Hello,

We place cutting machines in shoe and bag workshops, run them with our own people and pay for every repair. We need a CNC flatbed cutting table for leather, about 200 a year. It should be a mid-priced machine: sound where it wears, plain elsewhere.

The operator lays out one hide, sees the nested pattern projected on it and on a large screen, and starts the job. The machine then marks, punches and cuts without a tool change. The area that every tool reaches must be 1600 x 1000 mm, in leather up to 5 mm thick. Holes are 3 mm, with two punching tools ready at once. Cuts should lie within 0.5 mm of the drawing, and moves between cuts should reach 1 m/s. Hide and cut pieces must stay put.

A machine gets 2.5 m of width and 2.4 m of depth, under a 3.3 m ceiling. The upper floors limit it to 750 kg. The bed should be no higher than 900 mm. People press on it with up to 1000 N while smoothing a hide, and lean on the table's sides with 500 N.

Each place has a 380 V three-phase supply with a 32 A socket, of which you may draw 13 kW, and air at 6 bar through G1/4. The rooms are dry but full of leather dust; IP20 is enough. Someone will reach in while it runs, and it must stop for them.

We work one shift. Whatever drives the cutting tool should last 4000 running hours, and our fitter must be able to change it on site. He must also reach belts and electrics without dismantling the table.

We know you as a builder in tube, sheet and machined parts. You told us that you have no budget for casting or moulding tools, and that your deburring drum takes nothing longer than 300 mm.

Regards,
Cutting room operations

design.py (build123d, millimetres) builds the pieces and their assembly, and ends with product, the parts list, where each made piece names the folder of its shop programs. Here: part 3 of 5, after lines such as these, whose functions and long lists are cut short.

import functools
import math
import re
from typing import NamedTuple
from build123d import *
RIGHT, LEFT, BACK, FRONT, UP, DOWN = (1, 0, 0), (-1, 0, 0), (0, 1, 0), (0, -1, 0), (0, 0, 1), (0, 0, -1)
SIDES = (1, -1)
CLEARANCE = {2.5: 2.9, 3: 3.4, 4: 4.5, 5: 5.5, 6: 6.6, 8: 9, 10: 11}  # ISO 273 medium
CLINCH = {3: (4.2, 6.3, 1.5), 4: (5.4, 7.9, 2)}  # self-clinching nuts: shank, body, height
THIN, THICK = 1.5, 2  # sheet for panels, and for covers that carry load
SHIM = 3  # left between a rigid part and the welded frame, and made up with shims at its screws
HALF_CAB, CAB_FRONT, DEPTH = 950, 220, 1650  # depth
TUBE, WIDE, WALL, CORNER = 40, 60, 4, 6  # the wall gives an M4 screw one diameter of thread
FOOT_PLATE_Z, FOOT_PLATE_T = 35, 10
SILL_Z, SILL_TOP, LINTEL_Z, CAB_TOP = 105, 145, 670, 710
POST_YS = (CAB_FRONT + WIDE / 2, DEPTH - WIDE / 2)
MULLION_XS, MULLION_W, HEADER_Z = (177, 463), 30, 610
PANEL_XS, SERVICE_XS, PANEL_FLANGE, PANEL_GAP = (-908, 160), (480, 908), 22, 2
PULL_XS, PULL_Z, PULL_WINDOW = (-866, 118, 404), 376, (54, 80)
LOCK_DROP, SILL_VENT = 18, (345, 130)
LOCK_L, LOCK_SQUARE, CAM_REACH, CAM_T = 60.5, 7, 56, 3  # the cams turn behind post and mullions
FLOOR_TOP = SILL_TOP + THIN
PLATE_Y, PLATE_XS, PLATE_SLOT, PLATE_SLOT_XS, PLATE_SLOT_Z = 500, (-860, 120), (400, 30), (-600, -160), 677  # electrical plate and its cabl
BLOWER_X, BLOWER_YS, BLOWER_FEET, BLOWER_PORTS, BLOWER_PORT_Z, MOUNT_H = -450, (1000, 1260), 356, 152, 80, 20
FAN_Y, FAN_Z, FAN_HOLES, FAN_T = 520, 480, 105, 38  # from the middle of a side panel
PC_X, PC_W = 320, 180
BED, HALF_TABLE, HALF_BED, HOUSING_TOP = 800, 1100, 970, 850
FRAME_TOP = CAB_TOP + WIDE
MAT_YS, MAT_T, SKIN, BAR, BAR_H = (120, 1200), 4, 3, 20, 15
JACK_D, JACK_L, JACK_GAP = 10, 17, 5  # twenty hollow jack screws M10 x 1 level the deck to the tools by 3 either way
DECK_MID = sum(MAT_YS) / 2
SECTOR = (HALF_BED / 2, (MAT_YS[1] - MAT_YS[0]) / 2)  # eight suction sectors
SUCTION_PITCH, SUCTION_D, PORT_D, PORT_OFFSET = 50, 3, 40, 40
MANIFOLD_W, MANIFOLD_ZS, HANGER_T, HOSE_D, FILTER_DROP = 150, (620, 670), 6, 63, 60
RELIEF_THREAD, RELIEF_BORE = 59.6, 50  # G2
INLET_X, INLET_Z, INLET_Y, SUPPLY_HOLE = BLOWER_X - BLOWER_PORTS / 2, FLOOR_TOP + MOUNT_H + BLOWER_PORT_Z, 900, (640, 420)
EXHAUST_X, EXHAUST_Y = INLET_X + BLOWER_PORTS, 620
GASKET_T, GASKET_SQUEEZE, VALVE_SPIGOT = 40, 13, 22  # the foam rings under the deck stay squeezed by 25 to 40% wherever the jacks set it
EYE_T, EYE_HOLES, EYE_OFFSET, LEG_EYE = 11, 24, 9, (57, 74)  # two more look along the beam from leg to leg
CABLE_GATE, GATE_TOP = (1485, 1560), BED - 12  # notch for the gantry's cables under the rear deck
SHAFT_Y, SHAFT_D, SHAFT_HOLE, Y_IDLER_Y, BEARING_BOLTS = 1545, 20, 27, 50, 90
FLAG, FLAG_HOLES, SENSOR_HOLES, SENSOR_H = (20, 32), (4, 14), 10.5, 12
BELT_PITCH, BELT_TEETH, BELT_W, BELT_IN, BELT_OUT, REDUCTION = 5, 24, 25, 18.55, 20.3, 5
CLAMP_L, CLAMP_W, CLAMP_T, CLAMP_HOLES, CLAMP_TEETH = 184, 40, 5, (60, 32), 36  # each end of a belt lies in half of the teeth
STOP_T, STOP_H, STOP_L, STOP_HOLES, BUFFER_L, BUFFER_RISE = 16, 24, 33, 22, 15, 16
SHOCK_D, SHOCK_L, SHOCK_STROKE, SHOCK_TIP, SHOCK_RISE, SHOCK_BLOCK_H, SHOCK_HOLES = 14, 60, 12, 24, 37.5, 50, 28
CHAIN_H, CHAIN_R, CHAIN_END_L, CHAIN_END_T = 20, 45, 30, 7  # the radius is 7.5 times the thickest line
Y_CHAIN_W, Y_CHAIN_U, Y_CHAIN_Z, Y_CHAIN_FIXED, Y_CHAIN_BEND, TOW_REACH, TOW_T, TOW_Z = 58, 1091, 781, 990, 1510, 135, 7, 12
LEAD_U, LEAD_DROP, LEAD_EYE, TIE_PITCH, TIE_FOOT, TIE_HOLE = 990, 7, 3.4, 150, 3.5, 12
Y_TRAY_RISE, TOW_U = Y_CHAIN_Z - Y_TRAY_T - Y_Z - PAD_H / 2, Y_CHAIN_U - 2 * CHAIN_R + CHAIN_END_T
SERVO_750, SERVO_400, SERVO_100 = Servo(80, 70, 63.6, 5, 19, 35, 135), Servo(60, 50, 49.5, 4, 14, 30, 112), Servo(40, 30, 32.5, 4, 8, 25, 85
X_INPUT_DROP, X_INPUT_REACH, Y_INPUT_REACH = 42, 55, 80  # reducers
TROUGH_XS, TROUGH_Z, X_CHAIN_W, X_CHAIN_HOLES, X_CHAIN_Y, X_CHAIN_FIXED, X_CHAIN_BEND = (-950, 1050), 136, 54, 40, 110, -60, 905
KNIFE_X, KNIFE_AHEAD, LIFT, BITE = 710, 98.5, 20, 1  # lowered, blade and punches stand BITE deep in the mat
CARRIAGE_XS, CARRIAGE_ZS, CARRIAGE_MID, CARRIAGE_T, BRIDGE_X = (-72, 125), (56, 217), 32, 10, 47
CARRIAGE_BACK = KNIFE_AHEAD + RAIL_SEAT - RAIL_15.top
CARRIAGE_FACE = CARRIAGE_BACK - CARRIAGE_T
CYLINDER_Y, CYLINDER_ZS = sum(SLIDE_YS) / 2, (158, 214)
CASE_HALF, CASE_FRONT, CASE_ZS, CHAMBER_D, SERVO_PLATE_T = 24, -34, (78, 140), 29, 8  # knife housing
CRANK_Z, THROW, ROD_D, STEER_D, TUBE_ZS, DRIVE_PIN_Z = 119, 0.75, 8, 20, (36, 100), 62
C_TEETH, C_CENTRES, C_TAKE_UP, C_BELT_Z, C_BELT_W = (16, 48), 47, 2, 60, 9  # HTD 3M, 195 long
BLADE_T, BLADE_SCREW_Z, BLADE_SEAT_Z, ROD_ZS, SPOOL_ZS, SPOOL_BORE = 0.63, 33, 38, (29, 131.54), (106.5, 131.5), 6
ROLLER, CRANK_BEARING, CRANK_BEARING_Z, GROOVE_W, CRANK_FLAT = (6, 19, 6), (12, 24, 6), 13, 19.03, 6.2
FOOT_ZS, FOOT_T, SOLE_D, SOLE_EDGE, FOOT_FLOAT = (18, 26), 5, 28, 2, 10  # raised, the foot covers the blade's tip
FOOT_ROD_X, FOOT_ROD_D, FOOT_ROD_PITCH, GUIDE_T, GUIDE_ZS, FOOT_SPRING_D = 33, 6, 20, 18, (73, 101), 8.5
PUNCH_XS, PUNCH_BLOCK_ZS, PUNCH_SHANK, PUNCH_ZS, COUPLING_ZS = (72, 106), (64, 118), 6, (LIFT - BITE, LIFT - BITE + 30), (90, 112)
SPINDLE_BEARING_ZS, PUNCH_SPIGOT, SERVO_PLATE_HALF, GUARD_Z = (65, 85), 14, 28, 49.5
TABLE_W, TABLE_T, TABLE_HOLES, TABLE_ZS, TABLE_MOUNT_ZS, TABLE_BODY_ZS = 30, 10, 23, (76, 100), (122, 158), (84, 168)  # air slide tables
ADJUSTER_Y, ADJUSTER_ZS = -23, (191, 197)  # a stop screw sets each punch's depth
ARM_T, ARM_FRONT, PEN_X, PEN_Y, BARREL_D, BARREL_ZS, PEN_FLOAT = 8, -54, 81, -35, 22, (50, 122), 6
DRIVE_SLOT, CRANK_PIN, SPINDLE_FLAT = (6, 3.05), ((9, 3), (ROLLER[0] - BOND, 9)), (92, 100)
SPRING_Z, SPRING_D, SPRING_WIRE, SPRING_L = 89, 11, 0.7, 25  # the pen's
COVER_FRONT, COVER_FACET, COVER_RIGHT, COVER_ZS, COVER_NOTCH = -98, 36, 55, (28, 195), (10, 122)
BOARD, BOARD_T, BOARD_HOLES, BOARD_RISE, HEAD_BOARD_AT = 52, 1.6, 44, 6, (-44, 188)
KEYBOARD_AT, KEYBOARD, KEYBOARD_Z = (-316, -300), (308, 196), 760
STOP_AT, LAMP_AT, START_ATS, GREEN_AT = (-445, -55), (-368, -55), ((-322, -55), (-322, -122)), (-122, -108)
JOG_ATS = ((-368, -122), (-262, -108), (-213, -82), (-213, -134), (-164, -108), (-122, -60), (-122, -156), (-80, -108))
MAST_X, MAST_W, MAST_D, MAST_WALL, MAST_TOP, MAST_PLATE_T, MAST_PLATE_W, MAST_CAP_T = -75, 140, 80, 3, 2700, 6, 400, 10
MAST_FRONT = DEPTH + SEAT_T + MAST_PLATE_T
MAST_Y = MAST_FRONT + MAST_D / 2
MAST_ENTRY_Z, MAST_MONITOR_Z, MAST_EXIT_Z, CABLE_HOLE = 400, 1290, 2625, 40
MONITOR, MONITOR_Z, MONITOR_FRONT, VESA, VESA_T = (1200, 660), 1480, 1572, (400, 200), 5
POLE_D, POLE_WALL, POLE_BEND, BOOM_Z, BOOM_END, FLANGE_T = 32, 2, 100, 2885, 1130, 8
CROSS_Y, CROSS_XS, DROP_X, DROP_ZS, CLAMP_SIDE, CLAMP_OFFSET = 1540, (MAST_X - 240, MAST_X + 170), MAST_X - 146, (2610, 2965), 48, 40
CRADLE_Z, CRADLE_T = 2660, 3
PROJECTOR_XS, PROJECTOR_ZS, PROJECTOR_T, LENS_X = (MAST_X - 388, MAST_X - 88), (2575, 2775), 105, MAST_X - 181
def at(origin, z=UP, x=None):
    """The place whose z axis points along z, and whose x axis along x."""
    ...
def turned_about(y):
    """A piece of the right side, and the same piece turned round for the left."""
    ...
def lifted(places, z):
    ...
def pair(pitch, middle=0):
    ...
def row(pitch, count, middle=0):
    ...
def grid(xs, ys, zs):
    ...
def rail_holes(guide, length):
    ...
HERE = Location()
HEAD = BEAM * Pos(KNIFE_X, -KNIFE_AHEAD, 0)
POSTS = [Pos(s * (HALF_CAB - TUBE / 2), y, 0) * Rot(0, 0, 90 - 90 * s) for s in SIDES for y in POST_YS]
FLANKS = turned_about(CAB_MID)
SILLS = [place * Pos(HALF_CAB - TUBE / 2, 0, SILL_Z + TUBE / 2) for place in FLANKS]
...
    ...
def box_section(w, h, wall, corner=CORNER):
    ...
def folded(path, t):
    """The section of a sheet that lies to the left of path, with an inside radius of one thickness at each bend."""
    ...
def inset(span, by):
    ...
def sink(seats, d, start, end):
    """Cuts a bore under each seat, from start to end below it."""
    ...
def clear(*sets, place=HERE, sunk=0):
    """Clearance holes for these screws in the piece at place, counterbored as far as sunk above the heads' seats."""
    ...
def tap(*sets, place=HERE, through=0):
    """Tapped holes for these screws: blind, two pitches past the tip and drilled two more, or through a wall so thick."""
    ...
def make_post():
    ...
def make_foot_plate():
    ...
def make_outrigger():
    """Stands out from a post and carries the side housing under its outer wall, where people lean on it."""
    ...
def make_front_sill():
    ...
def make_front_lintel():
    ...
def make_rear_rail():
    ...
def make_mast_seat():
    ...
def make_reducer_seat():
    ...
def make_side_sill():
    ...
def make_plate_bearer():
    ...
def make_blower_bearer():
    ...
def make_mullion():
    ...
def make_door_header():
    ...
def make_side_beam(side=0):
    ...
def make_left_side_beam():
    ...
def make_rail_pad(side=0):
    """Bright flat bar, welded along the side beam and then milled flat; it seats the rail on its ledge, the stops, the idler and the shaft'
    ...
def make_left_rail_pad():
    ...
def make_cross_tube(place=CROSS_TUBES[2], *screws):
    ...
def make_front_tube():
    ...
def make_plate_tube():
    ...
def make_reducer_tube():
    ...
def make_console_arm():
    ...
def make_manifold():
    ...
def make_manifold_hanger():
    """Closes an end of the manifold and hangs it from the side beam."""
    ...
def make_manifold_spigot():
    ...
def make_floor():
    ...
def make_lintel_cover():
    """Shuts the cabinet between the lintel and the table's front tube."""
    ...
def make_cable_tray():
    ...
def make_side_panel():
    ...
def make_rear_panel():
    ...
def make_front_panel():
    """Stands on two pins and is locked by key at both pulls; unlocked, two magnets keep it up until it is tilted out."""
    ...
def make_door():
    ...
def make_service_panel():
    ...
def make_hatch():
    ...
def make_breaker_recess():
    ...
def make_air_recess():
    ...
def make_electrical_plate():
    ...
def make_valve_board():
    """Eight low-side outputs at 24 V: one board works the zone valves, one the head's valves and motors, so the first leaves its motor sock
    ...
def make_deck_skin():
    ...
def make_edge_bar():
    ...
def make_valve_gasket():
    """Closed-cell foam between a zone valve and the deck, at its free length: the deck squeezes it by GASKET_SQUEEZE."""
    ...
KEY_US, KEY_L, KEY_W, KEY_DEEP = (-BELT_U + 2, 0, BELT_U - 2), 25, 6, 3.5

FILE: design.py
def make_head_cover():
    left, (z0, z1) = CARRIAGE_XS[0] - THIN, COVER_ZS
    with BuildPart() as cover:
        prism(folded([(left, CARRIAGE_BACK), (left, COVER_FRONT + COVER_FACET), (left + COVER_FACET, COVER_FRONT), (COVER_RIGHT, COVER_FRONT)], THIN), "Z", COVER_ZS)
        window((COVER_NOTCH[0], COVER_RIGHT + 10), (COVER_NOTCH[1], z1 + 10), "Y", (COVER_FRONT, COVER_FRONT + THIN), 4)
        clear(COVER_SCREWS, place=HEAD)
    return cover.part


# ======== Mast ========
def make_mast():
    with BuildPart() as mast:
        prism(box_section(MAST_W, MAST_D, MAST_WALL), "Z", (SILL_Z, MAST_TOP - MAST_CAP_T))
        bore(CABLE_HOLE, grid(0, -MAST_D / 2, (MAST_ENTRY_Z, MAST_MONITOR_Z)), BACK, MAST_WALL)
        bore(CABLE_HOLE, [(-MAST_W / 2, 0, MAST_EXIT_Z)], RIGHT, MAST_WALL)
    return mast.part


def make_mast_plate():
    with BuildPart() as plate:
        prism(rectangle(pair(MAST_PLATE_W, -MAST_X), (SILL_Z, CAB_TOP), 6), "Y", (-MAST_D / 2 - MAST_PLATE_T, -MAST_D / 2))
        bore(CABLE_HOLE + 20, [(0, -MAST_D / 2, MAST_ENTRY_Z)], FRONT, MAST_PLATE_T)
        clear(MAST_SCREWS, place=MAST)
        tap(EARTH_SCREWS[4], place=MAST, through=MAST_PLATE_T)
    return plate.part


def make_mast_cap():
    with BuildPart() as cap:
        prism(rectangle(pair(MAST_W), pair(MAST_D), CORNER), "Z", (MAST_TOP - MAST_CAP_T, MAST_TOP))
        tap(BOOM_SCREWS, place=MAST, through=MAST_CAP_T)
    return cap.part


def make_monitor_plate():  # VESA 400 x 200
    with BuildPart() as plate:
        prism(rectangle(pair(VESA[0] + 40), pair(VESA[1] + 40), 10), "Y", (-VESA_T, 0))
        for s in SIDES:
            window(pair(90, s * 130), pair(150), "Y", (-VESA_T, 0), 15)
        clear(MONITOR_SCREWS, place=VESA_AT)
    return plate.part


def make_boom_flange():
    with BuildPart() as flange:
        prism(rectangle(pair(94), pair(72), 10), "Z", (MAST_TOP, MAST_TOP + FLANGE_T))
        bore(POLE_D + 0.4, [(0, 0, MAST_TOP)], UP, FLANGE_T)
        clear(BOOM_SCREWS, place=MAST)
    return flange.part


def make_boom():
    with BuildPart() as boom:
        with BuildLine():
            FilletPolyline((0, 0, MAST_TOP), (0, 0, BOOM_Z), (0, BOOM_END - MAST_Y, BOOM_Z), radius=POLE_BEND)
        with BuildSketch(Plane.XY.offset(MAST_TOP)):
            Circle(POLE_D / 2)
            Circle(POLE_D / 2 - POLE_WALL, mode=Mode.SUBTRACT)
        sweep()
    return boom.part


def make_cross_rod(length=CROSS_XS[1] - CROSS_XS[0]):
    with BuildPart() as rod:
        lathe([(POLE_D - 2 * POLE_WALL, 0), (POLE_D, 0), (POLE_D, length), (POLE_D - 2 * POLE_WALL, length)])
    return rod.part


def make_drop_rod():
    return make_cross_rod(DROP_ZS[1] - DROP_ZS[0])


def make_rod_cap(d=46, high=10):
    plug = POLE_D - 2 * POLE_WALL - 0.2
    with BuildPart() as cap:
        lathe([(0, -15), (plug - 2, -15), (plug, -14), (plug, 0), (d, 0), (d, high - 3), (d - 6, high), (0, high)])
    return cap.part


def make_boom_cap():
    return make_rod_cap(66, 16)


def make_rod_clamp():
    with BuildPart() as clamp:
        prism(rectangle(pair(CLAMP_SIDE), (-CLAMP_OFFSET - CLAMP_SIDE / 2, CLAMP_SIDE / 2), 4), "X", pair(CLAMP_SIDE))
        seat(POLE_D + 0.2, (CLAMP_SIDE / 2, 0, 0), LEFT, CLAMP_SIDE)
        seat(POLE_D + 0.2, (0, -CLAMP_SIDE / 2, -CLAMP_OFFSET), BACK, CLAMP_SIDE)
        tap(*POLE_GRUBS, place=POLE_CLAMPS[0], through=10)
    return clamp.part


def make_cradle_block():
    with BuildPart() as cradle_block:
        prism(rectangle(pair(68), (0, CLAMP_SIDE), 4), "Z", pair(56))
        seat(POLE_D + 0.2, (0, CLAMP_SIDE / 2, 28), DOWN, 56)
        tap(CRADLE_GRUBS, place=CRADLE, through=10)
        tap(CRADLE_SCREWS, place=CRADLE)
    return cradle_block.part


def make_cradle():
    right = PROJECTOR_XS[1] - DROP_X + 22
    with BuildPart() as cradle:
        prism(rectangle((-220, right - 20), (-70, 100), 8), "Y", (-CRADLE_T, 0))
        prism(folded([(right, -90), (right, 0), (right - 30, 0)], CRADLE_T), "Z", (-55, 30))
        window(pair(60, -130), pair(30, MAST_EXIT_Z - CRADLE_Z), "Y", (-CRADLE_T, 0), 6)  # for the plugs
        clear(CRADLE_SCREWS, PROJECTOR_SCREWS, place=CRADLE)
    return cradle.part


# ======== Standard parts ========
@functools.cache
def make_screw(kind, d, length):
    """ISO 4762 cap, ISO 7380 button, ISO 4017 hexagon or ISO 4026 set screw."""
    tip = [(0, -length), (0.77 * d, -length), (d, min(0.12 * d, 0.6) - length), (d, 0)]
    head = {2.5: 4.5, 3: 5.5, 4: 7, 5: 8.5, 6: 10, 8: 13, 10: 16}[d]
    crown, top, key = {"Cap": ([(head, 0), (head, 0.9 * d), (0.9 * head, d)], d, 0.8 * d), "Button": ([(1.9 * d, 0), (1.9 * d, 0.08 * d), (1.72 * d, 0.22 * d), (0.8 * d, 0.55 * d)], 0.55 * d, 0.62 * d), "Set": ([], 0, 0.5 * d), "Hex": ([], 0, 0)}[kind]
    with BuildPart() as screw:
        lathe([*tip, *crown, (0, top)])
        if key:
            hexagon(key, (top - 0.45 * d, top), Mode.SUBTRACT)
        else:
            hexagon(head, (0, round(0.65 * d)))
    return screw.part


def make_ring(inside, outside, high):
    """Washers, spacer sleeves, bushes and bearing rings."""
    with BuildPart() as ring:
        lathe([(inside, 0), (outside, 0), (outside, high), (inside, high)])
    return ring.part


def make_nut(d, across, high):
    with BuildPart() as nut:
        hexagon(across, (0, high))
        bore(d, [(0, 0, 0)], UP, high)
    return nut.part


def make_bearing(inside, outside, wide):
    """The inner and the outer ring of a deep-groove ball bearing."""
    race = round(inside + 0.32 * (outside - inside), 1)
    return make_ring(inside, race, wide), make_ring(race + 0.1, outside, wide)


def make_clinch_nut(d):
    shank, body, high = CLINCH[d]
    with BuildPart() as nut:
        lathe([(d, -0.9), (shank, -0.9), (shank, 0), (body, 0), (body, high), (d, high)])
    return nut.part


def make_key():  # DIN 6885 A 6 x 6
    with BuildPart() as key:
        prism(key_slot(KEY_L, KEY_W), "Z", (0, KEY_W))
    return key.part


def make_pin(d, length):
    with BuildPart() as pin:
        lathe([(0, 0), (0.8 * d, 0), (d, 0.1 * d), (d, length - 0.1 * d), (0.8 * d, length), (0, length)])
    return pin.part


def make_stud(d, length):
    with BuildPart() as stud:
        lathe([(0, 0), (d, 0), (d, length - 0.12 * d), (0.77 * d, length), (0, length)])
    return stud.part


def make_jack():
    with BuildPart() as jack:
        lathe([(0, 0), (JACK_D - 1, 0), (JACK_D, 0.5), (JACK_D, JACK_L - 0.5), (JACK_D - 1, JACK_L), (0, JACK_L)])
        hexagon(5, (0, JACK_L), Mode.SUBTRACT)
    return jack.part


def make_foot_rod():
    d, top = FOOT_ROD_D - 0.05, GUIDE_ZS[1] - FOOT_ZS[1]
    with BuildPart() as rod:
        lathe([(0, -4.5), (3.2, -4.5), (4, -4), (4, 0), (d, 0), (d, top), (10, top), (10, top + 4.5), (0, top + 4.5)])
        hexagon(3, (top + 2, top + 4.5), Mode.SUBTRACT)
    return rod.part


def make_pivot_screw():  # ISO 7379, shoulder 8 x 6, M6
    with BuildPart() as screw:
        lathe([(0, -9), (5, -9), (6, -8.4), (6, 0), (8, 0), (8, 6), (13, 6), (13, 11.5), (0, 11.5)])
        hexagon(4, (8.5, 11.5), Mode.SUBTRACT)
    return screw.part


def make_levelling_foot():
    with BuildPart() as foot:
        lathe([(0, 0), (50, 0), (50, 10), (30, 18), (16, 18), (16, 79), (14, 80), (0, 80)])
    return foot.part


def make_buffer():
    with BuildPart() as buffer:
        lathe([(0, -10), (4, -10), (4, 0), (15, 0), (15, BUFFER_L - 1), (13, BUFFER_L), (0, BUFFER_L)])
    return buffer.part


def make_shock_absorber():
    nose = SHOCK_TIP - SHOCK_STROKE - 5
    with BuildPart() as body:
        lathe([(0, nose - SHOCK_L), (SHOCK_D - 2, nose - SHOCK_L), (SHOCK_D, nose - SHOCK_L + 1), (SHOCK_D, nose - 1), (SHOCK_D - 2, nose), (5.1, nose), (5.1, -20), (0, -20)])
    return body.part


def make_shock_plunger():
    with BuildPart() as plunger:
        lathe([(0, SHOCK_STROKE - 20), (5, SHOCK_STROKE - 20), (5, SHOCK_TIP - 4), (11, SHOCK_TIP - 4), (11, SHOCK_TIP - 1), (9, SHOCK_TIP), (0, SHOCK_TIP)])
    return plunger.part


def make_rubber_mount():
    with BuildPart() as mount:
        lathe([(0, -14), (8, -14), (8, 0), (40, 0), (40, MOUNT_H), (8, MOUNT_H), (8, MOUNT_H - 10), (0, MOUNT_H - 10)])
    return mount.part


def make_tube_plug():
    with BuildPart() as plug:
        prism(rectangle(pair(WIDE), pair(WIDE), CORNER), "Z", (0, 3))
        prism(box_section(WIDE - 2 * WALL + 0.04, WIDE - 2 * WALL + 0.04, 1.4, CORNER - WALL), "Z", (-14, 0))
    return plug.part


def make_grommet(hole, inside, t):
    with BuildPart() as grommet:
        lathe([(inside, -2), (hole + 2, -2), (hole + 4, 0), (hole, 0), (hole, t), (hole + 4, t), (hole + 2, t + 2), (inside, t + 2)])
    return grommet.part


def make_edge_strip():
    w, h = PLATE_SLOT
    with BuildPart() as strip:
        prism(rectangle(pair(w), pair(h), 10), "Y", (0, THICK))
        for ys in ((-1.5, 0), (THICK, THICK + 1.5)):
            prism(rectangle(pair(w + 3), pair(h + 3), 11.5), "Y", ys)
        window(pair(w - 3), pair(h - 3), "Y", (-1.5, THICK + 1.5), 8.5)
    return strip.part


def make_gate_strip():
    (y0, y1), low, xs = CABLE_GATE, FRAME_TOP + 5, pair(2 * THICK, -HALF_BED)
    arch = lambda grow: outline([(y0 - grow, low), (y1 + grow, low), (y1 + grow, GATE_TOP + grow, 2 + grow), (y0 - grow, GATE_TOP + grow, 2 + grow)])
    with BuildPart() as strip:
        prism(arch(0), "X", xs)
        for lip in ((xs[0] - 1.5, xs[0]), (xs[1], xs[1] + 1.5)):
            prism(arch(1.5), "X", lip)
        prism(arch(-1.5), "X", inset(xs, -1.5), Mode.SUBTRACT)
    return strip.part


def make_gland():  # M25 x 1.5
    with BuildPart() as gland:
        lathe([(15, -9), (25, -9), (25, 0), (29, 0), (29, 23), (21, 31), (15, 31)])
        hexagon(30, (1, 6.5))
        bore(15, [(0, 0, 0)], UP, 31)
    return gland.part


def make_earth_lug():
    with BuildPart() as lug:
        boss(10, [(0, 0, 0)], UP, 0.8)
        block(pair(5), (-18, 0), (0, 0.8))
        boss(5.5, [(0, -9, 3)], FRONT, 9)
        bore(5.3, [(0, 0, 0)], UP, 0.8)
    return lug.part


def make_cable_tie(eye, drop):
    """A strap on a screw-on foot; the leads run along x through its eye, whose middle stands off the foot's seat by drop."""
    strap, wide, (w, h) = 1.3, 4.8, eye
    with BuildPart() as tie:
        prism(rectangle((-wide / 2, TIE_HOLE + 5), pair(10), 2), "Z", (0, TIE_FOOT))
        block(pair(wide), pair(wide), (0, drop))
        prism(rectangle(pair(w + 2 * strap), pair(h + 2 * strap, drop), 1.5 + strap), "X", pair(wide))
        window(pair(w), pair(h, drop), "X", pair(wide), 1.5)
        bore(CLEARANCE[3], [(TIE_HOLE, 0, 0)], UP, TIE_FOOT)
    return tie.part


def make_hose_clip():
    with BuildPart() as clip:
        lathe([(HOSE_D + 8, -6), (HOSE_D + 9.6, -6), (HOSE_D + 9.6, 6), (HOSE_D + 8, 6)])
        block((HOSE_D / 2 + 4.4, HOSE_D / 2 + 14), pair(24), pair(12))
    return clip.part


# ======== Guides and belt drives ========
def rail_section(g, play=0):
    w, waist, h = g.width / 2 + play, 0.38 * g.width + play, g.high
    half = [(w, -play), (w, 0.45 * h), (waist, 0.58 * h), (waist, 0.68 * h), (w, 0.8 * h), (w, h + play)]
    return outline(half + [(-y, z) for y, z in half[::-1]])


def make_rail(g, length):
    with BuildPart() as rail:
        prism(rail_section(g), "X", pair(length))
        with Locations(*grid(rail_holes(g, length), 0, g.high)):
            CounterBoreHole(CLEARANCE[g.screw] / 2, (1.5 * g.screw + 1.6) / 2, g.sink, g.high)
    return rail.part


def block_holes(g):
    return grid(pair(g.holes[0]), pair(g.holes[1]), g.top)


def make_runner(g):
    long, wide, gap = g.block
    with BuildPart() as runner:
        block(pair(long - 1.3 * g.width), pair(wide), (gap, g.top))
        block(pair(long), pair(wide - 1), (gap, g.top - 1))  # end caps with wipers
        prism(rail_section(g, 0.1), "X", pair(long), Mode.SUBTRACT)
        bore(g.thread, block_holes(g), DOWN, g.thread + 1.5)
    return runner.part


def toothed(root, teeth, groove, zs, flange):
    """A flanged toothed rim; root is the belt's inside diameter."""
    lathe([(0, zs[0] - 1), (flange, zs[0] - 1), (flange, zs[0]), (root, zs[0]), (root, zs[1]), (flange, zs[1]), (flange, zs[1] + 1), (0, zs[1] + 1)])
    with Locations((0, 0, sum(zs) / 2)), PolarLocations(root / 2 - 0.2 * groove, teeth):
        Cylinder(groove / 2, zs[1] - zs[0], mode=Mode.SUBTRACT)


def make_belt_pulley(shaft, key, grub, place):
    with BuildPart() as pulley:
        toothed(2 * BELT_IN, BELT_TEETH, 3.1, pair(BELT_W + 3), 42)
        boss(32, [(0, 0, -25)], UP, 10)
        bore(shaft, [(0, 0, -25)], UP, 40)
        notch((0, shaft / 2 + 0.47 * key), pair(key), (-25, 15))
        sink(grub.seen_from(place)[:1], 5, -4, 7)
    return pulley.part


def make_idler_wheel():
    with BuildPart() as wheel:
        toothed(2 * BELT_IN, BELT_TEETH, 3.1, pair(BELT_W + 3), 42)
        lathe([(0, -15), (19, -15), (19, -13), (17.1, -13), (17.1, 13), (19, 13), (19, 15), (0, 15)], Mode.SUBTRACT)
    return wheel.part


def make_belt(centres, radii, thick, wide):
    """A timing belt's band round its two pulleys."""
    with BuildPart() as belt:
        for grow, mode in ((thick, Mode.ADD), (0, Mode.SUBTRACT)):
            r1, r2 = radii[0] + grow, radii[1] + grow
            lean = math.asin((r1 - r2) / centres)
            a, b = (r1 * math.sin(lean), r1 * math.cos(lean)), (centres + r2 * math.sin(lean), r2 * math.cos(lean))
            with BuildSketch():
                with BuildLine():
                    Line(a, b)
                    ThreePointArc(b, (centres + r2, 0), (b[0], -b[1]))
                    Line((b[0], -b[1]), (a[0], -a[1]))
                    ThreePointArc((a[0], -a[1]), (-r1, 0), a)
                make_face()
            extrude(amount=wide / 2, both=True, mode=mode)
    return belt.part


def make_belt_clamp():
    """Toothed plate that grips both ends of an open belt."""
    thick = BELT_OUT - BELT_IN
    with BuildPart() as clamp:
        block(pair(CLAMP_L), pair(CLAMP_W), (0, thick + CLAMP_T))
        notch(pair(CLAMP_L), pair(BELT_W + 1), (0, thick))
        for x in row(BELT_PITCH, CLAMP_TEETH):
            notch(pair(3, x), pair(BELT_W + 1), (thick, thick + 2))
        bore(4, grid(row(CLAMP_HOLES[0], 3), pair(CLAMP_HOLES[1]), 0), UP, thick + CLAMP_T)
    return clamp.part


def make_flange_bearing():  # UCFL204
    with BuildPart() as housing:
        prism(outline([(-57, -9, 7), (0, -32, 28), (57, -9, 7), (57, 9, 7), (0, 32, 28), (-57, 9, 7)]), "Z", (0, 11))
        boss(56, [(0, 0, 0)], UP, 25)
        bore(28.3, [(0, 0, 0)], UP, 25)
        bore(11, grid(pair(BEARING_BOLTS), 0, 0), UP, 11)
    return housing.part


def make_flange_bearing_ring():
    with BuildPart() as ring:
        lathe([(SHAFT_D, 2), (28.2, 2), (28.2, 25.2), (32, 25.2), (32, 33), (SHAFT_D, 33)])
        bore(5, [(0, 0, 29)], RIGHT, 16)
    return ring.part


def make_drag_chain(fixed, moving, wide, on_side=False):
    high = 2 * CHAIN_R + CHAIN_H
    path = lambda e: outline([(fixed, e), (high / 2 - e, e, high / 2 - e - 0.01), (high / 2 - e, high - e, high / 2 - e - 0.01), (moving, high - e),
                              (moving, high - CHAIN_H + e), (high / 2 - CHAIN_H + e, high - CHAIN_H + e, high / 2 - CHAIN_H + e - 0.01), (high / 2 - CHAIN_H + e, CHAIN_H - e, high / 2 - CHAIN_H + e - 0.01), (fixed, CHAIN_H - e)])
    with BuildPart() as chain:
        prism(path(0), "Y", pair(wide))
        prism(path(3), "Y", pair(wide - 8), Mode.SUBTRACT)
        for end, z in ((fixed, CHAIN_H / 2), (moving + CHAIN_END_L, high - CHAIN_H / 2)):  # open between the links' cross bars
            with Locations(*grid(list(range(-20, int(end) + 15, -30)), 0, z)):
                Box(18, wide - 8, CHAIN_H, mode=Mode.SUBTRACT)
        if on_side:  # the fixed end's feet
            block((fixed, fixed + CHAIN_END_L), (-wide / 2, 3 - wide / 2), (CHAIN_H, CHAIN_H + 14))
            clear(Y_CHAIN_SCREWS, place=Y_CHAIN)
        else:
            for y in pair(X_CHAIN_HOLES):
                block((fixed - 18, fixed + 2), pair(9, y), (0, 3))
            clear(X_CHAIN_SCREWS, place=X_CHAIN)
    return chain.part


def make_y_chain_end():
    with BuildPart() as end:
        block((TOW_U - CHAIN_END_T, TOW_U), (-TOW_REACH - CHAIN_END_L, -TOW_REACH), pair(Y_CHAIN_W - 8, Y_CHAIN_Z + Y_CHAIN_W / 2 - BED))
        tap(Y_CHAIN_END_SCREWS, place=LEGS[1], through=CHAIN_END_T)
    return end.part


def make_x_chain_end():
    z = CARRIAGE_ZS[1] + THICK
    with BuildPart() as end:
        block(pair(CHAIN_END_L, BRIDGE_X), pair(X_CHAIN_W, KNIFE_AHEAD + X_CHAIN_Y), (z, z + CHAIN_END_T))
        tap(X_CHAIN_END_SCREWS, place=HEAD, through=CHAIN_END_T)
    return end.part


def make_sensor():
    with BuildPart() as sensor:
        block((-3.5, 30), pair(18), (2, SENSOR_H))
        block(pair(7), pair(18), (0, 2))  # its foot lifts it clear of the runners
        bore(CLEARANCE[3], grid(0, pair(SENSOR_HOLES), 0), UP, SENSOR_H)
    return sensor.part


def make_home_sensor():
    with BuildPart() as sensor:
        lathe([(0, 0), (3.2, 0), (4, 0.4), (4, 27), (0, 27)])
    return sensor.part


def make_light_barrier():
    with BuildPart() as eye:
        prism(rectangle(pair(EYE_HOLES + 8), (-EYE_OFFSET - 5, 8), 2), "Z", (0, EYE_T))
        bore(9, [(0, 0, EYE_T)], DOWN, 0.5)  # lens
        bore(CLEARANCE[3], eye_holes(0), UP, EYE_T)
    return eye.part


# ======== Motors and reducers ========
def make_servo(m):
    half, plate, cut = m.flange / 2, 7 if m.flange > 40 else 5, m.flange - m.holes + 1.3 * m.screw + 1
    with BuildPart() as stator:
        prism(rectangle(pair(m.flange), pair(m.flange), 3), "Z", (-plate, 0))
        prism(outline([p for s in SIDES for p in ((s * half, s * (half - cut)), (s * (half - cut), s * half), (-s * (half - cut), s * half), (-s * half, s * (half - cut)))]), "Z", (-m.length, -plate))
        boss(m.spigot - 0.02, [(0, 0, 0)], UP, 3)
        block(pair(0.4 * m.flange), (half - 1, half + 12), (6 - m.length, 30 - m.length))  # keyed sockets for power and encoder
        bore(m.shaft + 0.2, [(0, 0, 3)], DOWN, m.length - 20)
        bore(CLEARANCE[m.screw], grid(pair(m.holes), pair(m.holes), 0), DOWN, plate)
    return stator.part


def make_rotor(d, inside, reach, flat=None, key=0):
    with BuildPart() as rotor:
        lathe([(0, -inside), (d, -inside), (d, reach - 0.4), (d - 0.8, reach), (0, reach)])
        if key:  # DIN 6885
            block(pair(key), (0, d / 2 + 0.4 * key), (7, reach - 2))
        if flat:
            with Locations(at((0, 0, reach), flat)):
                with Locations((0, 0, d)):
                    Box(2 * (reach - 3), 2 * (reach - 3), d + 1, mode=Mode.SUBTRACT)
    return rotor.part


def make_y_reducer():
    with BuildPart() as housing:
        prism(rectangle(pair(70), pair(70), 6), "X", pair(70))
        block(pair(134), (REDUCER_FOOT, REDUCER_FOOT + 10), pair(56))
        boss(60, [(0, 0, -30)], DOWN, 40)
        prism(rectangle(pair(80), pair(80), 4), "Z", (-Y_INPUT_REACH, 14 - Y_INPUT_REACH))
        bore(32.2, [(-35, 0, 0)], RIGHT, 70)
        bore(30.2, [(0, 0, 0)], DOWN, Y_INPUT_REACH)
        bore(SERVO_750.spigot, [(0, 0, -Y_INPUT_REACH)], UP, 3.5)
        sink(Y_INPUT_GRUB.seen_from(Y_REDUCER), 6, -30, 0)  # for the key
        clear(REDUCER_SCREWS, place=Y_REDUCER)
        tap(Y_MOTOR_SCREWS, place=Y_REDUCER, through=14)
    return housing.part


def make_y_reducer_output():
    with BuildPart() as sleeve:
        boss(32, [(-38, 0, 0)], RIGHT, 85)
        bore(SHAFT_D, [(-38, 0, 0)], RIGHT, 85)
        notch((-38, 47), pair(6), (0, SHAFT_D / 2 + 2.8))
        tap(Y_OUTPUT_GRUB, place=Y_REDUCER, through=7)
    return sleeve.part


def make_reducer_input(m, d, length, key):
    """The hub that takes the motor's shaft and its key; z = 0 is the motor's face."""
    with BuildPart() as hub:
        lathe([(m.shaft, 5), (d, 5), (d, length), (0, length), (0, m.reach + 1), (m.shaft, m.reach + 1)])
        notch(pair(key), (0, m.shaft / 2 + 0.47 * key), (5, m.reach + 1))
        bore(4, [(0, 0, 20)], RIGHT, d)
    return hub.part


def make_x_reducer():
    with BuildPart() as housing:
        prism(rectangle(pair(60), (-30, X_INPUT_REACH), 4), "Z", (-X_INPUT_DROP - 30, 0))
        boss(39.98, [(0, 0, 0)], UP, 3)
        bore(20.2, [(0, 0, 3)], DOWN, X_INPUT_DROP)
        bore(24.2, [(0, X_INPUT_REACH, -X_INPUT_DROP)], FRONT, X_INPUT_REACH + 6)
        bore(SERVO_400.spigot, [(0, X_INPUT_REACH, -X_INPUT_DROP)], FRONT, 3.5)
        sink(X_INPUT_GRUB.seen_from(X_REDUCER), 6, -30, 0)  # for the key
        tap(X_REDUCER_SCREWS, X_MOTOR_SCREWS, place=X_REDUCER)
    return housing.part


def make_x_reducer_output():
    with BuildPart() as shaft:
        lathe([(0, 12.2 - X_INPUT_DROP), (20, 12.2 - X_INPUT_DROP), (20, 9), (14, 9), (14, 39.5), (13, 40), (0, 40)])
        block((0, 9), pair(5), (19, 38))  # its key
    return shaft.part


def make_flanged_motor(flange, plate, holes, d, length, spigot, shaft):
    with BuildPart() as motor:
        prism(rectangle(pair(flange), pair(flange), 2), "Z", (-plate, 0))
        lathe([(0, -length), (d - 2, -length), (d, 1 - length), (d, -plate), (spigot - 0.02, -plate), (spigot - 0.02, 2), (0, 2)])
        bore(shaft + 0.2, [(0, 0, 2)], DOWN, length - 8)
        bore(3.4, grid(pair(holes), pair(holes), 0), DOWN, plate)
    return motor.part


def make_steering_pulley(teeth, shaft, hub, hub_zs, grub_z, one_flange=False):
    root, zs = steering_root(teeth), pair(C_BELT_W + 1, C_BELT_Z)
    with BuildPart() as pulley:
        toothed(root, teeth, 1.8, zs, round(root) + 5)
        if one_flange:  # it dips into the belt from above
            bore(2 * root, [(0, 0, zs[0])], DOWN, 1)
        boss(hub, [(0, 0, hub_zs[0])], UP, hub_zs[1] - hub_zs[0])
        bore(shaft, [(0, 0, 40)], UP, 40)
        bore(3, [(0, 0, grub_z)], FRONT, hub / 2)
    return pulley.part


def steering_root(teeth):
    return round(teeth * 3 / math.pi - 0.76, 2)


# ======== Air and tools ========
def make_cylinder_body():
    with BuildPart() as body:
        prism(rectangle(pair(35), (CARRIAGE_FACE - 38, CARRIAGE_FACE), 2), "Z", CYLINDER_ZS)
        bore(10.2, [(0, CYLINDER_Y, CYLINDER_ZS[0])], UP, 48)
        notch(pair(4, 6), pair(6, CARRIAGE_FACE - 38), CYLINDER_ZS)  # groove for the reed switch
        clear(CYLINDER_SCREWS, place=HEAD)
    return body.part


def make_cylinder_rod():
    with BuildPart() as rod:
        lathe([(0, -10), (5, -10), (6, -9.5), (6, 6), (10, 6), (10, 55), (0, 55)])
        for s in SIDES:
            notch((4 * s, 6 * s), pair(10), (7, 13))
    return rod.part


def make_slide_body(s):
    face, (z0, z1), axis = TABLE_T - s.rise, TABLE_BODY_ZS, -s.bore / 2 - 4
    with BuildPart() as body:
        block(pair(TABLE_W), (face + 0.2, 0), (z0, z1))
        notch(pair(12.2), (face, face + 2.8), (z0, z1))
        bore(s.rod + 0.2, [(0, axis, z0)], UP, 38)
        bore(s.bore, [(0, axis, z0 + 38)], DOWN, s.stroke + 8)
        clear(table_screws(s, [HERE]), sunk=8)
    return body.part


def make_slide_table(s, adjuster=False):
    face, (z0, z1), axis = TABLE_T - s.rise, TABLE_BODY_ZS, -s.bore / 2 - 4
    with BuildPart() as table:
        block(pair(TABLE_W), (-s.rise, face), (z0 - 16, z0 + 28))
        block(pair(12), (-s.rise, face + 2.7), (z0 - 16, ADJUSTER_ZS[1] if adjuster else z1))
        block(pair(TABLE_W), (face, -1), (z0 - 16, z0))
        boss(s.rod, [(0, axis, z0)], UP, 30)
        boss(s.bore - 0.2, [(0, axis, z0 + 30)], UP, 8)
        if adjuster:
            block(pair(12), (face, ADJUSTER_Y + 5), ADJUSTER_ZS)
            bore(4, [(0, ADJUSTER_Y, ADJUSTER_ZS[0])], UP, ADJUSTER_ZS[1] - ADJUSTER_ZS[0])
        bore(3, grid(pair(TABLE_HOLES), -s.rise, TABLE_ZS), BACK, 9)
    return table.part


def make_punch():  # for 3 mm holes
    d, (z0, z1) = PUNCH_SHANK - 0.03, PUNCH_ZS
    with BuildPart() as punch:
        lathe([(3, z0), (3.1, z0), (d, z0 + 6), (d, z1 - 0.4), (d - 0.8, z1), (3, z1)])
    return punch.part

def make_blade():
    tip = LIFT - BITE
    with BuildPart() as blade:
        prism(outline([(-3, BLADE_SEAT_Z), (-3, tip + 6), (0, tip), (3, tip + 9), (3, BLADE_SEAT_Z)]), "Y", pair(BLADE_T))
        with Locations(Pos(0, 0, tip) * Rot(0, math.degrees(math.atan(3 / 9)), 0)):  # the edge is ground from both sides
            for s in SIDES:
                with Locations(Rot(0, 0, -15 * s) * Pos(0, s * 1.03, 3)):
                    Box(6, 2, 13, mode=Mode.SUBTRACT)
        bore(2.7, [(0, -1, BLADE_SCREW_Z)], BACK, 2)
    return blade.part


def make_pen():
    with BuildPart() as pen:
        lathe([(0, LIFT), (1, LIFT), (3, LIFT + 8), (8, LIFT + 14), (8, 86), (13, 86), (13, SPRING_Z), (8, SPRING_Z), (8, BARREL_ZS[1] - 2 - PEN_FLOAT), (0, BARREL_ZS[1] - 2 - PEN_FLOAT)])
    return pen.part


def make_valve_base():
    with BuildPart() as base:
        block((0, 44), pair(66), (0, 20))
        block((0, 5), pair(90), (4, 20))
        clear(VALVE_BLOCK_SCREWS, place=VALVE_BLOCK)
    return base.part


def make_valve_bank():
    with BuildPart() as bank:
        block((4, 44), pair(64), (20, 48))
        for y in row(16, 4):
            prism(rectangle((8, 42), pair(14, y), 2), "Z", (48, 86))
    return bank.part


def make_regulator():
    with BuildPart() as regulator:
        block((0, 26), pair(24), pair(24))
        block((0, 4), pair(24), (-25, -12))
        boss(14, [(14, -12, 0)], FRONT, 14)
        clear(REGULATOR_SCREWS, place=REGULATOR)
    return regulator.part


def make_regulator_knob():
    with BuildPart() as knob:
        lathe([(0, 0), (22, 0), (22, 12), (18, 15), (0, 15)])
    return knob.part


def make_air_unit():
    """Filter and regulator on one bracket, with the knob above and the bowl below."""
    with BuildPart() as unit:
        block(pair(90), (20, 40), (0, 4))
        block((-34, 24), (-8, 24), (0, 56))
        boss(34, [(-6, 24, 36)], BACK, 36)
        boss(32, [(-12, -8, 36)], FRONT, 62)
        sink([GAUGE_PORT], 9.73, 0, 11)  # G1/8
        sink([COCK_PORT], 13.16, 0, 13)  # G1/4
        clear(AIR_SCREWS, place=AIR_UNIT)
    return unit.part


def make_gauge():
    with BuildPart() as gauge:
        lathe([(0, -8), (9.73, -8), (9.73, 0), (14, 0), (14, 8), (42, 8), (42, 26), (37, 26), (37, 23), (0, 23)])
    return gauge.part


def make_air_cock():  # G1/4 inlet
    with BuildPart() as cock:
        lathe([(0, -10), (13.16, -10), (13.16, 0), (18, 0), (18, 30), (0, 30)])
        boss(18, [(12, 0, 35)], LEFT, 80)
        boss(10, [(-52, 0, 35)], FRONT, 30)
        block((-100, -45), (-33, -28), pair(14, 35))
    return cock.part


# ======== Suction ========
def make_blower():
    axis_z, front = 262, INLET_Y - BLOWER.position.Y
    with BuildPart() as blower:
        block(pair(BLOWER_FEET + 44), pair(BLOWER_YS[1] - BLOWER_YS[0] + 44), (0, 5))
        block(pair(BLOWER_PORTS + 60), pair(260), (5, 160))
        ports = lambda y: grid(pair(BLOWER_PORTS), y, BLOWER_PORT_Z)
        boss(124, ports(front + 40), BACK, 350)
        boss(HOSE_D, ports(front), BACK, 40)
        bore(HOSE_D - 8, ports(front), BACK, 300)
        with Locations(at((0, 150, axis_z), BACK)):
            add(blower_casing())
        block(pair(120), (-60, 60), (axis_z + 110, axis_z + 180))  # terminal box
        clear(BLOWER_SCREWS, place=BLOWER)
    return blower.part


def blower_casing():
    with BuildPart() as casing:
        lathe([(0, -350), (200, -350), (256, -325), (256, -250), (216, -250), (216, 0), (440, 0), (480, 25), (480, 75), (430, 105), (300, 105), (260, 80), (0, 80)])
        with Locations((0, 0, -135)), PolarLocations(114, 20, 9):
            Box(24, 5, 230)
    return casing.part


def make_vacuum_filter():
    """The port in its side lies behind the element, so the relief valve guards the blower against a clogged filter too."""
    with BuildPart() as canister:
        lathe([(0, 20), (HOSE_D + 8, 20), (HOSE_D + 8, -15), (150, -25), (150, -150), (HOSE_D, -160), (HOSE_D, -200), (0, -200)])
        boss(70, [RELIEF_PORT.position], RIGHT, 40)
        lathe([(0, 20), (HOSE_D, 20), (HOSE_D, 0), (HOSE_D - 8, 0), (HOSE_D - 8, -19), (144, -29), (144, -146), (HOSE_D - 6, -155), (HOSE_D - 6, -200), (0, -200)], Mode.SUBTRACT)
        sink([RELIEF_PORT], RELIEF_THREAD, 0, 20)
        sink([RELIEF_PORT], RELIEF_BORE, 0, 45)
    return canister.part


def make_silencer():
    """Its outlet elbow blows down through the floor; -y is down."""
    reach, drop = INLET_Y - EXHAUST_Y, INLET_Z - FLOOR_TOP - 4
    with BuildPart() as silencer:
        with BuildLine():
            FilletPolyline((0, 0, 220), (0, 0, reach), (0, -drop, reach), radius=50)
        with BuildSketch(Plane.XY.offset(220)):
            Circle(HOSE_D / 2)
            Circle(HOSE_D / 2 - 4, mode=Mode.SUBTRACT)
        sweep()
        lathe([(HOSE_D, -25), (HOSE_D + 8, -25), (HOSE_D + 8, 10), (110, 25), (110, 220), (HOSE_D - 8, 220), (HOSE_D - 8, 0), (HOSE_D, 0)])
    return silencer.part


def make_suction_hose():
    with BuildPart() as hose:
        with BuildLine():
            FilletPolyline((0, 0, 395), (0, 0, INLET_Z), (0, INLET_Y - DECK_MID + 35, INLET_Z), radius=105)
        with BuildSketch(Plane.XY.offset(395)):
            Circle(HOSE_D / 2 + 4)
            Circle(HOSE_D / 2, mode=Mode.SUBTRACT)
        sweep()
    return hose.part


def make_relief_valve():  # at 300 mbar its bore passes three times the blower's 300 m3/h
    with BuildPart() as valve:
        lathe([(RELIEF_BORE, -18), (RELIEF_THREAD, -18), (RELIEF_THREAD, 0), (76, 0), (76, 110), (RELIEF_BORE, 110)])
    return valve.part


def make_zone_valve():
    with BuildPart() as valve:
        prism(rectangle(pair(88), pair(56), 8), "Z", (0, 6))
        boss(56, [(0, 0, 0)], UP, VALVE_H)
        boss(PORT_D, [(0, 0, VALVE_H)], UP, VALVE_SPIGOT)  # hose spigot: it keeps the foam ring from being sucked in
        block(pair(30), (24, 58), (22, 62))  # pilot valve and its coil
        bore(PORT_D - 4, [(0, 0, 0)], UP, VALVE_H + VALVE_SPIGOT)
        bore(CLEARANCE[4], grid(pair(72), 0, 0), UP, 6)
    return valve.part


def make_core():
    cell, size = 82, (SECTOR[0] - 2 * BAR + 6, SECTOR[1] - 2 * BAR + 6)
    with BuildPart() as core:
        with BuildSketch():
            Rectangle(*size)
            with HexLocations(cell / 2, 6, 5):
                RegularPolygon(cell / 2 - 1, 6, major_radius=False, mode=Mode.SUBTRACT)
        extrude(amount=BAR_H)
        with GridLocations(cell * math.sqrt(3) / 2, 0, 6, 1):
            Box(14, size[1], 16, mode=Mode.SUBTRACT)
        notch(pair(size[0]), pair(60, 30 - size[1] / 2), (0, 8))
    return core.part


# ======== Electrics, controls and fittings ========
def make_panel_unit(size, fins=0):
    """A cased unit with a fixing tab above and below, and plug-in terminals on its front."""
    w, h, d = size
    with BuildPart() as unit:
        block(pair(w), pair(h), (0, d - 10))
        block(pair(min(w, 40)), pair(h + 28), (0, 2))
        for y in pair(h / 2):
            block(pair(0.5 * w), pair(0.35 * h, y), (d - 10, d))
        for x in row(w / (fins + 1), fins):
            notch(pair(4, x), pair(h), (8, 40))
        bore(4.5, [(x, y, 0) for x, y, _ in tabs(size)], UP, 2)
    return unit.part


def make_din_rail():  # EN 60715, 35 x 7.5
    with BuildPart() as rail:
        prism(outline([(-17.5, DIN_H), (-17.5, DIN_H - 1), (-13.5, DIN_H - 1), (-13.5, 0), (13.5, 0), (13.5, DIN_H - 1), (17.5, DIN_H - 1), (17.5, DIN_H), (12.5, DIN_H), (12.5, 1), (-12.5, 1), (-12.5, DIN_H)]), "X", pair(DIN_L))
        clear(DIN_SCREWS, place=DIN_RAIL)
    return rail.part


def make_din_unit(poles, pole, deep):
    with BuildPart() as unit:
        prism(outline([(-45, -6), (-17.5, -6), (-16.7, -4), (-16.7, -1), (-17.5, -1), (-17.5, 0), (17.5, 0), (17.5, -1), (16.7, -1), (16.7, -4), (17.5, -6), (45, -6), (45, deep - 20), (22, deep - 20), (22, deep), (-22, deep), (-22, deep - 20), (-45, deep - 20)]), "X", pair(poles * pole))
        bore(0.4 * pole, grid(row(pole, poles), pair(58), deep - 20), DOWN, 2)
    return unit.part


def make_main_breaker():
    with BuildPart() as breaker:
        block(pair(74), pair(50), (0, 26))
        block(pair(30), pair(74), (0, 4))
        boss(38, [(0, 0, 26)], UP, 3)
        prism(Rot(0, 0, 45) * key_slot(36, 9), "Z", (29, 39))  # rotary handle
        clear(BREAKER_SCREWS, place=BREAKER)
    return breaker.part


def make_computer():
    with BuildPart() as computer:
        prism(rectangle(pair(PC_W), (0, 360), 4), "Y", (-210, 190))
        block(pair(PC_W + 44), pair(60), (0, 2))
        for z in (300, 260):
            notch(pair(146), (-210, -208), pair(36, z))
        clear(COMPUTER_SCREWS, place=COMPUTER)
    return computer.part


def make_fan():
    with BuildPart() as fan:
        prism(rectangle(pair(120), pair(120), 6), "Z", (0, FAN_T))
        bore(114, [(0, 0, 0)], UP, FAN_T)
        boss(44, [(0, 0, 2)], UP, FAN_T - 4)
        with Locations((0, 0, FAN_T / 2)), PolarLocations(39, 7):
            Box(38, 22, 1.5, rotation=(35, 0, 0))
        bore(4, grid(pair(FAN_HOLES), pair(FAN_HOLES), 0), UP, FAN_T)
    return fan.part


def make_mains_plug():  # IEC 60309, 32 A
    with BuildPart() as plug:
        lathe([(0, 0), (30, 0), (56, 40), (64, 100), (64, 110), (57, 110), (57, 150), (52, 150), (52, 112), (0, 112)])
    return plug.part


def make_pull():
    """A finger pocket with a lip, and under it the housing of the lock."""
    w, h = PULL_WINDOW
    with BuildPart() as pull:
        prism(rectangle(pair(w + 8), pair(h + 8), 3), "Y", (-2, 0))
        prism(rectangle(pair(w - 0.2), pair(h - 0.2), 2), "Y", (0, 22))
        for s in SIDES:  # barbs
            prism(outline([(s * (w / 2 - 0.2), THIN), (s * (w / 2 + 0.5), THIN), (s * (w / 2 - 0.2), 8)]), "Z", pair(20))
        window(pair(w - 3.2), (-4, h / 2 - 1.6), "Y", (2, 20.5))
        window(pair(w - 10), (-4, h / 2 - 14), "Y", (-2, 2))
        boss(22, [(0, 0, -LOCK_DROP)], BACK, LOCK_L - 0.2)
        bore(14.2, [(0, -2, -LOCK_DROP)], BACK, LOCK_L + 2)
        bore(18.2, [(0, -2, -LOCK_DROP)], BACK, 3)
    return pull.part


def make_lock_plug():
    with BuildPart() as plug:
        lathe([(0, -3), (16, -3), (18, -2), (18, 1), (14, 1), (14, LOCK_L), (0, LOCK_L)])
        block(pair(LOCK_SQUARE), pair(LOCK_SQUARE), (LOCK_L, LOCK_L + CAM_T))
        notch(pair(2), pair(8), (-3, 20))  # keyway
        bore(5, [(0, 0, LOCK_L + CAM_T)], DOWN, 12)
    return plug.part


def make_lock_cam():
    with BuildPart() as cam:
        prism(rectangle((-10, CAM_REACH), pair(19), 6), "Z", (0, CAM_T))
        notch(pair(LOCK_SQUARE + 0.1), pair(LOCK_SQUARE + 0.1), (0, CAM_T))
    return cam.part


def make_catch():
    with BuildPart() as catch:
        block(pair(44), (29, 43), (-10, 0))
        block(pair(20), (25, 43), (-22, 0))
        block(pair(20), (THIN, 43), (-22, -9))
        bore(4.5, grid(pair(30), 36, 0), DOWN, 10)
    return catch.part


def make_button(d, profile, deep):
    with BuildPart() as button:
        lathe([(0, -deep), (d - 2, -deep), (d - 2, -14), (d, -14), (d, 0), *profile])
    return button.part


def make_mushroom():
    with BuildPart() as mushroom:
        lathe([(0, 18), (24, 18), (40, 24), (40, 30), (30, 35), (0, 36)])
    return mushroom.part


def make_keyboard():
    with BuildPart() as keyboard:
        prism(rectangle(pair(KEYBOARD[0]), pair(KEYBOARD[1]), 4), "Z", (0, 14))
        with Locations((0, -16, 16.5)), GridLocations(19, 24, 15, 6):
            Box(15.5, 19, 5)
        boss(10, grid(row(19, 6, -85), 78, 14), UP, 4)
        tap(KEYBOARD_SCREWS, place=KEYS)
    return keyboard.part


def make_monitor():
    (w, h), back = MONITOR, MAST_FRONT - VESA_T - MONITOR_FRONT
    with BuildPart() as monitor:
        with BuildSketch(Plane.XZ):
            with BuildLine():
                Polyline((-w / 2, -h / 2), (-w / 2, h / 2), (w / 2, h / 2), (w / 2, -h / 2))
                ThreePointArc((w / 2, -h / 2), (0, -h / 2 - 40), (-w / 2, -h / 2))
            make_face()
            fillet(vertices(), 14)
        extrude(amount=-36)
        prism(rectangle(pair(800), pair(440), 30), "Y", (36, back - 10))
        boss(24, grid(pair(VESA[0]), back, pair(VESA[1])), FRONT, 10)
        notch(pair(w - 70), (0, 6), pair(h - 70))
        for s in SIDES:  # the chin steps back on each side of a middle tab
            prism(outline([(s * w, -h / 2), (s * 190, -h / 2), (s * 110, -h / 2 - 50), (s * w, -h / 2 - 50)]), "Y", (0, 6), Mode.SUBTRACT)
        tap(MONITOR_SCREWS, place=MONITOR_AT)
    return monitor.part


def make_screen():
    with BuildPart() as screen:
        block(pair(MONITOR[0] - 73), (3, 6), pair(MONITOR[1] - 73))
    return screen.part


def make_projector():
    """Hangs lens down, its top face toward the operator."""
    xs, zs, front = [x - DROP_X for x in PROJECTOR_XS], [z - CRADLE_Z for z in PROJECTOR_ZS], -CRADLE_T - PROJECTOR_T
    with BuildPart() as projector:
        prism(outline([(xs[0], zs[0]), (xs[1], zs[0]), (xs[1], zs[1]), (xs[0] + 100, zs[1], 60), (xs[0], zs[1] - 35)], 20), "Y", (front, -CRADLE_T - 4))
        chamfer(projector.faces().sort_by(Axis.Y)[0].edges(), 8)
        window(pair(70, LENS_X - DROP_X), (zs[0] + 20, zs[0] + 60), "Y", (front, front + 8), 6)  # zoom and focus levers
        for x in row(14, 7, xs[0] + 80):
            notch(pair(6, x), (front, front + 3), (zs[0] + 25, zs[0] + 95))
        boss(50, [(xs[0] + 150, front, zs[0] + 140)], FRONT, 2)
        boss(16, [seat.position + (0, -CRADLE_T, 0) for seat in PROJECTOR_SCREWS.seen_from(CRADLE)], FRONT, 4)
        tap(PROJECTOR_SCREWS, place=CRADLE)
    return projector.part


def make_lens():
    with BuildPart() as lens:
        lathe([(0, 0), (92, 0), (92, 20), (84, 26), (70, 26), (50, 33), (0, 36)])
    return lens.part


# ======== Assembly ========
COUNT = {}


def copies(piece, places):
    return [place * piece for place in places]


def screws(*sets):
    """The copies of these sets of one kind of screw; each set keeps its copies' names."""
    for s in sets:
        first = COUNT.get(s.name, 0)
        COUNT[s.name] = first + len(s.seats)
        s.copies = [f"{s.name}-{first + k + 1}" for k in range(len(s.seats))]
        yield from copies(make_screw(s.kind, s.d, s.length), s.seats)


def clinch_nuts(*sets):
    """The nuts of these sets, all of one size, behind their sheets; each set keeps their names."""
    count = 0
    for s in sets:
        s.nuts = [f"Clinch nut M{s.d}-{count + k + 1}" for k in range(len(s.seats))]
        count += len(s.seats)
        yield from copies(make_clinch_nut(s.d), [seat * Pos(0, 0, -s.grip - s.sheet) * Rot(180, 0, 0) for seat in s.seats])


if __name__ == "__main__":
    steering_rings, crank_rings, roller_rings, spindle_rings = make_bearing(20, 32, 7), make_bearing(*CRANK_BEARING), make_bearing(*ROLLER), make_bearing(8, 16, 5)
    steering_seats = [HEAD * Pos(0, 0, CASE_ZS[0] + z) for z in (0, 7)]
    spindle_seats = [place * Pos(0, 0, z) for place in PUNCHES for z in SPINDLE_BEARING_ZS]
    punch_motors = [place * at((0, 0, PUNCH_BLOCK_ZS[1]), DOWN) for place in PUNCHES]
    boards = [BOARD_AT, HEAD_BOARD]
    roller = CRANK * Pos(THROW, 0, 20 + CRANK_PIN[0][1])
    big_buttons, small_buttons = [on_console(xy) for xy in (STOP_AT, LAMP_AT, *START_ATS)], [on_console(xy) for xy in (GREEN_AT, *JOG_ATS)]
    jog_button, start_button = make_button(12, [(17, 0), (17, 2), (11, 3), (11, 5), (0, 5)], 26), make_button(22, [(30, 0), (30, 9), (24, 10), (24, 13), (0, 13)], 48)
    inlet, exhaust = Pos(INLET_X, DECK_MID, MANIFOLD_ZS[0]), at((EXHAUST_X, INLET_Y, INLET_Z), FRONT)
    long_belt = lambda centres: make_belt(centres, (BELT_IN, BELT_IN), BELT_OUT - BELT_IN, BELT_W)
    assembly = Compound(children=[
        *copies(make_post(), POSTS),  # Post
        *copies(make_outrigger(), POSTS),  # Outrigger
        *copies(make_foot_plate(), lifted(POSTS, FOOT_PLATE_Z)),  # Foot plate
        *copies(make_levelling_foot(), POSTS),  # Levelling foot
        *copies(make_nut(16, 24, 14.8), lifted(POSTS, FOOT_PLATE_Z - 14.8)),  # Foot nut
        FRONT_SILL * make_front_sill(),  # Front sill-1
        FRONT_LINTEL * make_front_lintel(),  # Front lintel-1
        *copies(make_rear_rail(), (REAR_SILL, REAR_LINTEL)),  # Rear rail
        *copies(make_mast_seat(), MAST_SEATS),  # Mast seat
        *copies(make_side_sill(), SILLS),  # Side sill
        PLATE_BEARER * make_plate_bearer(),  # Plate bearer-1
        *copies(make_blower_bearer(), BLOWER_BEARERS),  # Blower bearer
        *copies(make_mullion(), [Pos(x, POST_YS[0], 0) for x in MULLION_XS]),  # Mullion
        HEADER * make_door_header(),  # Door header-1
        SIDE_BEAMS[0] * make_side_beam(),  # Side beam-1
        SIDE_BEAMS[1] * make_left_side_beam(),  # Left side beam-1
        Y_RAILS[0] * make_rail_pad(),  # Rail pad-1
        Y_RAILS[1] * make_left_rail_pad(),  # Left rail pad-1
        CROSS_TUBES[0] * make_front_tube(),  # Front tube-1
        CROSS_TUBES[1] * make_plate_tube(),  # Plate tube-1
        *copies(make_cross_tube(), CROSS_TUBES[2:4]),  # Cross tube
        CROSS_TUBES[4] * make_reducer_tube(),  # Reducer tube-1
        Y_REDUCER * make_reducer_seat(),  # Reducer seat-1
        *copies(make_console_arm(), CONSOLE_ARMS),  # Console arm
        MANIFOLD * make_manifold(),  # Manifold-1
        *copies(make_manifold_hanger(), turned_about(DECK_MID)),  # Manifold hanger
        inlet * make_manifold_spigot(),  # Manifold spigot-1
        *copies(make_tube_plug(), TUBE_PLUGS),  # Tube plug
        HERE * make_floor(),  # Floor-1
        GLAND * make_gland(),  # Cable gland-1
        GLAND * Pos(0, 0, -THIN - 6) * make_nut(25, 32, 6),  # Gland nut-1
        HERE * make_lintel_cover(),  # Lintel cover-1
        *copies(make_grommet(14, 10, THIN), GROMMETS),  # Grommet
        HERE * make_cable_tray(),  # Cable tray-1
        *copies(make_side_panel(), FLANKS),  # Side panel
        *copies(make_fan(), FANS),  # Fan
        *copies(make_rear_panel(), REAR_PANELS),  # Rear panel
        FACE * make_front_panel(),  # Front panel-1
        FACE * make_door(),  # Door-1
        *copies(make_pivot_screw(), PIVOTS),  # Pivot screw
        *copies(make_ring(8.4, 16, PANEL_GAP), [PIVOTS[0] * Pos(0, 0, z) for z in (0, PANEL_GAP + THIN)]),  # Door washer
        *copies(make_pull(), PULLS),  # Flush pull
        *copies(make_lock_plug(), LOCKS),  # Lock plug
        *copies(make_lock_cam(), CAMS),  # Lock cam
        *copies(make_catch(), CATCHES),  # Magnetic catch
        FACE * make_service_panel(),  # Service panel-1
        FACE * make_hatch(),  # Hatch-1
        FACE * make_breaker_recess(),  # Breaker recess-1
        FACE * make_air_recess(),  # Air recess-1
        BREAKER * make_main_breaker(),  # Main breaker-1
        AIR_UNIT * make_air_unit(),  # Air unit-1
        AIR_UNIT * GAUGE_PORT * make_gauge(),  # Air gauge-1
        AIR_UNIT * COCK_PORT * make_air_cock(),  # Air cock-1
        HERE * make_electrical_plate(),  # Electrical plate-1
        *copies(make_ring(4.5, 12, SHIM), SHIMS),  # Panel shim
        *copies(make_edge_strip(), [Pos(x, PLATE_Y, PLATE_SLOT_Z) for x in PLATE_SLOT_XS]),  # Edge strip
        *copies(make_ring(5.3, 10, 0.6), EARTHS),  # Earth lock washer
        *copies(make_earth_lug(), lifted(EARTHS, 0.6)),  # Earth lug
        *copies(make_stud(5, 12), lifted(EARTH_STUDS, -THIN)),  # Earth stud
        *copies(make_nut(5, 8, 4.7), [place * Pos(0, 0, -sheet - 4.7) for place, sheet in zip(EARTHS, EARTH_SHEETS) if sheet] + lifted(EARTH_STUDS, LUG_SEAT)),  # Earth nut
        INVERTER_AT * make_panel_unit(INVERTER, 8),  # Inverter-1
        *copies(make_panel_unit(DRIVE, 4), DRIVE_ATS),  # Servo drive
        CONTROLLER_AT * make_panel_unit(CONTROLLER),  # Motion controller-1
        SUPPLY_ATS[0] * make_panel_unit(SUPPLY),  # Power supply-1
        SUPPLY_ATS[1] * make_panel_unit(TOOL_SUPPLY),  # Tool supply-1
        FILTER_AT * make_panel_unit(FILTER),  # Mains filter-1
        DIN_RAIL * make_din_rail(),  # DIN rail-1
        FUSES_AT * make_din_unit(7, 18, 70),  # Circuit breakers-1
        CONTACTOR_AT * make_din_unit(3, 15, 84),  # Contactor-1
        RELAY_AT * make_din_unit(6, 7.5, 100),  # Safety relay-1
        TERMINALS_AT * make_din_unit(24, 10, 50),  # Terminal row-1
        *copies(make_valve_board(), lifted(boards, BOARD_RISE)),  # Valve board
        *copies(make_ring(3.2, 6, BOARD_RISE), [place * Pos(p) for place in boards for p in board_posts(0)]),  # Board spacer
        COMPUTER * make_computer(),  # Computer-1
        at((SUPPLY_HOLE[0], DEPTH - 100, 32), BACK) * make_mains_plug(),  # Mains plug-1
        *copies(make_rubber_mount(), MOUNTS),  # Rubber mount
        BLOWER * make_blower(),  # Blower-1
        exhaust * make_silencer(),  # Silencer-1
        FILTER_TOP * make_vacuum_filter(),  # Vacuum filter-1
        Pos(INLET_X, DECK_MID, 0) * make_suction_hose(),  # Suction hose-1
        *copies(make_hose_clip(), [inlet * Pos(0, 0, -240), at((INLET_X, INLET_Y + 18, INLET_Z), FRONT, UP)]),  # Hose clip
        FILTER_TOP * RELIEF_PORT * make_relief_valve(),  # Relief valve-1
        *copies(make_zone_valve(), VALVES),  # Zone valve
        *copies(make_valve_gasket(), lifted(VALVES, VALVE_H)),  # Valve gasket
        DECK * make_deck_skin(),  # Deck skin-1
        *copies(make_edge_bar(), EDGE_BARS),  # Edge bar
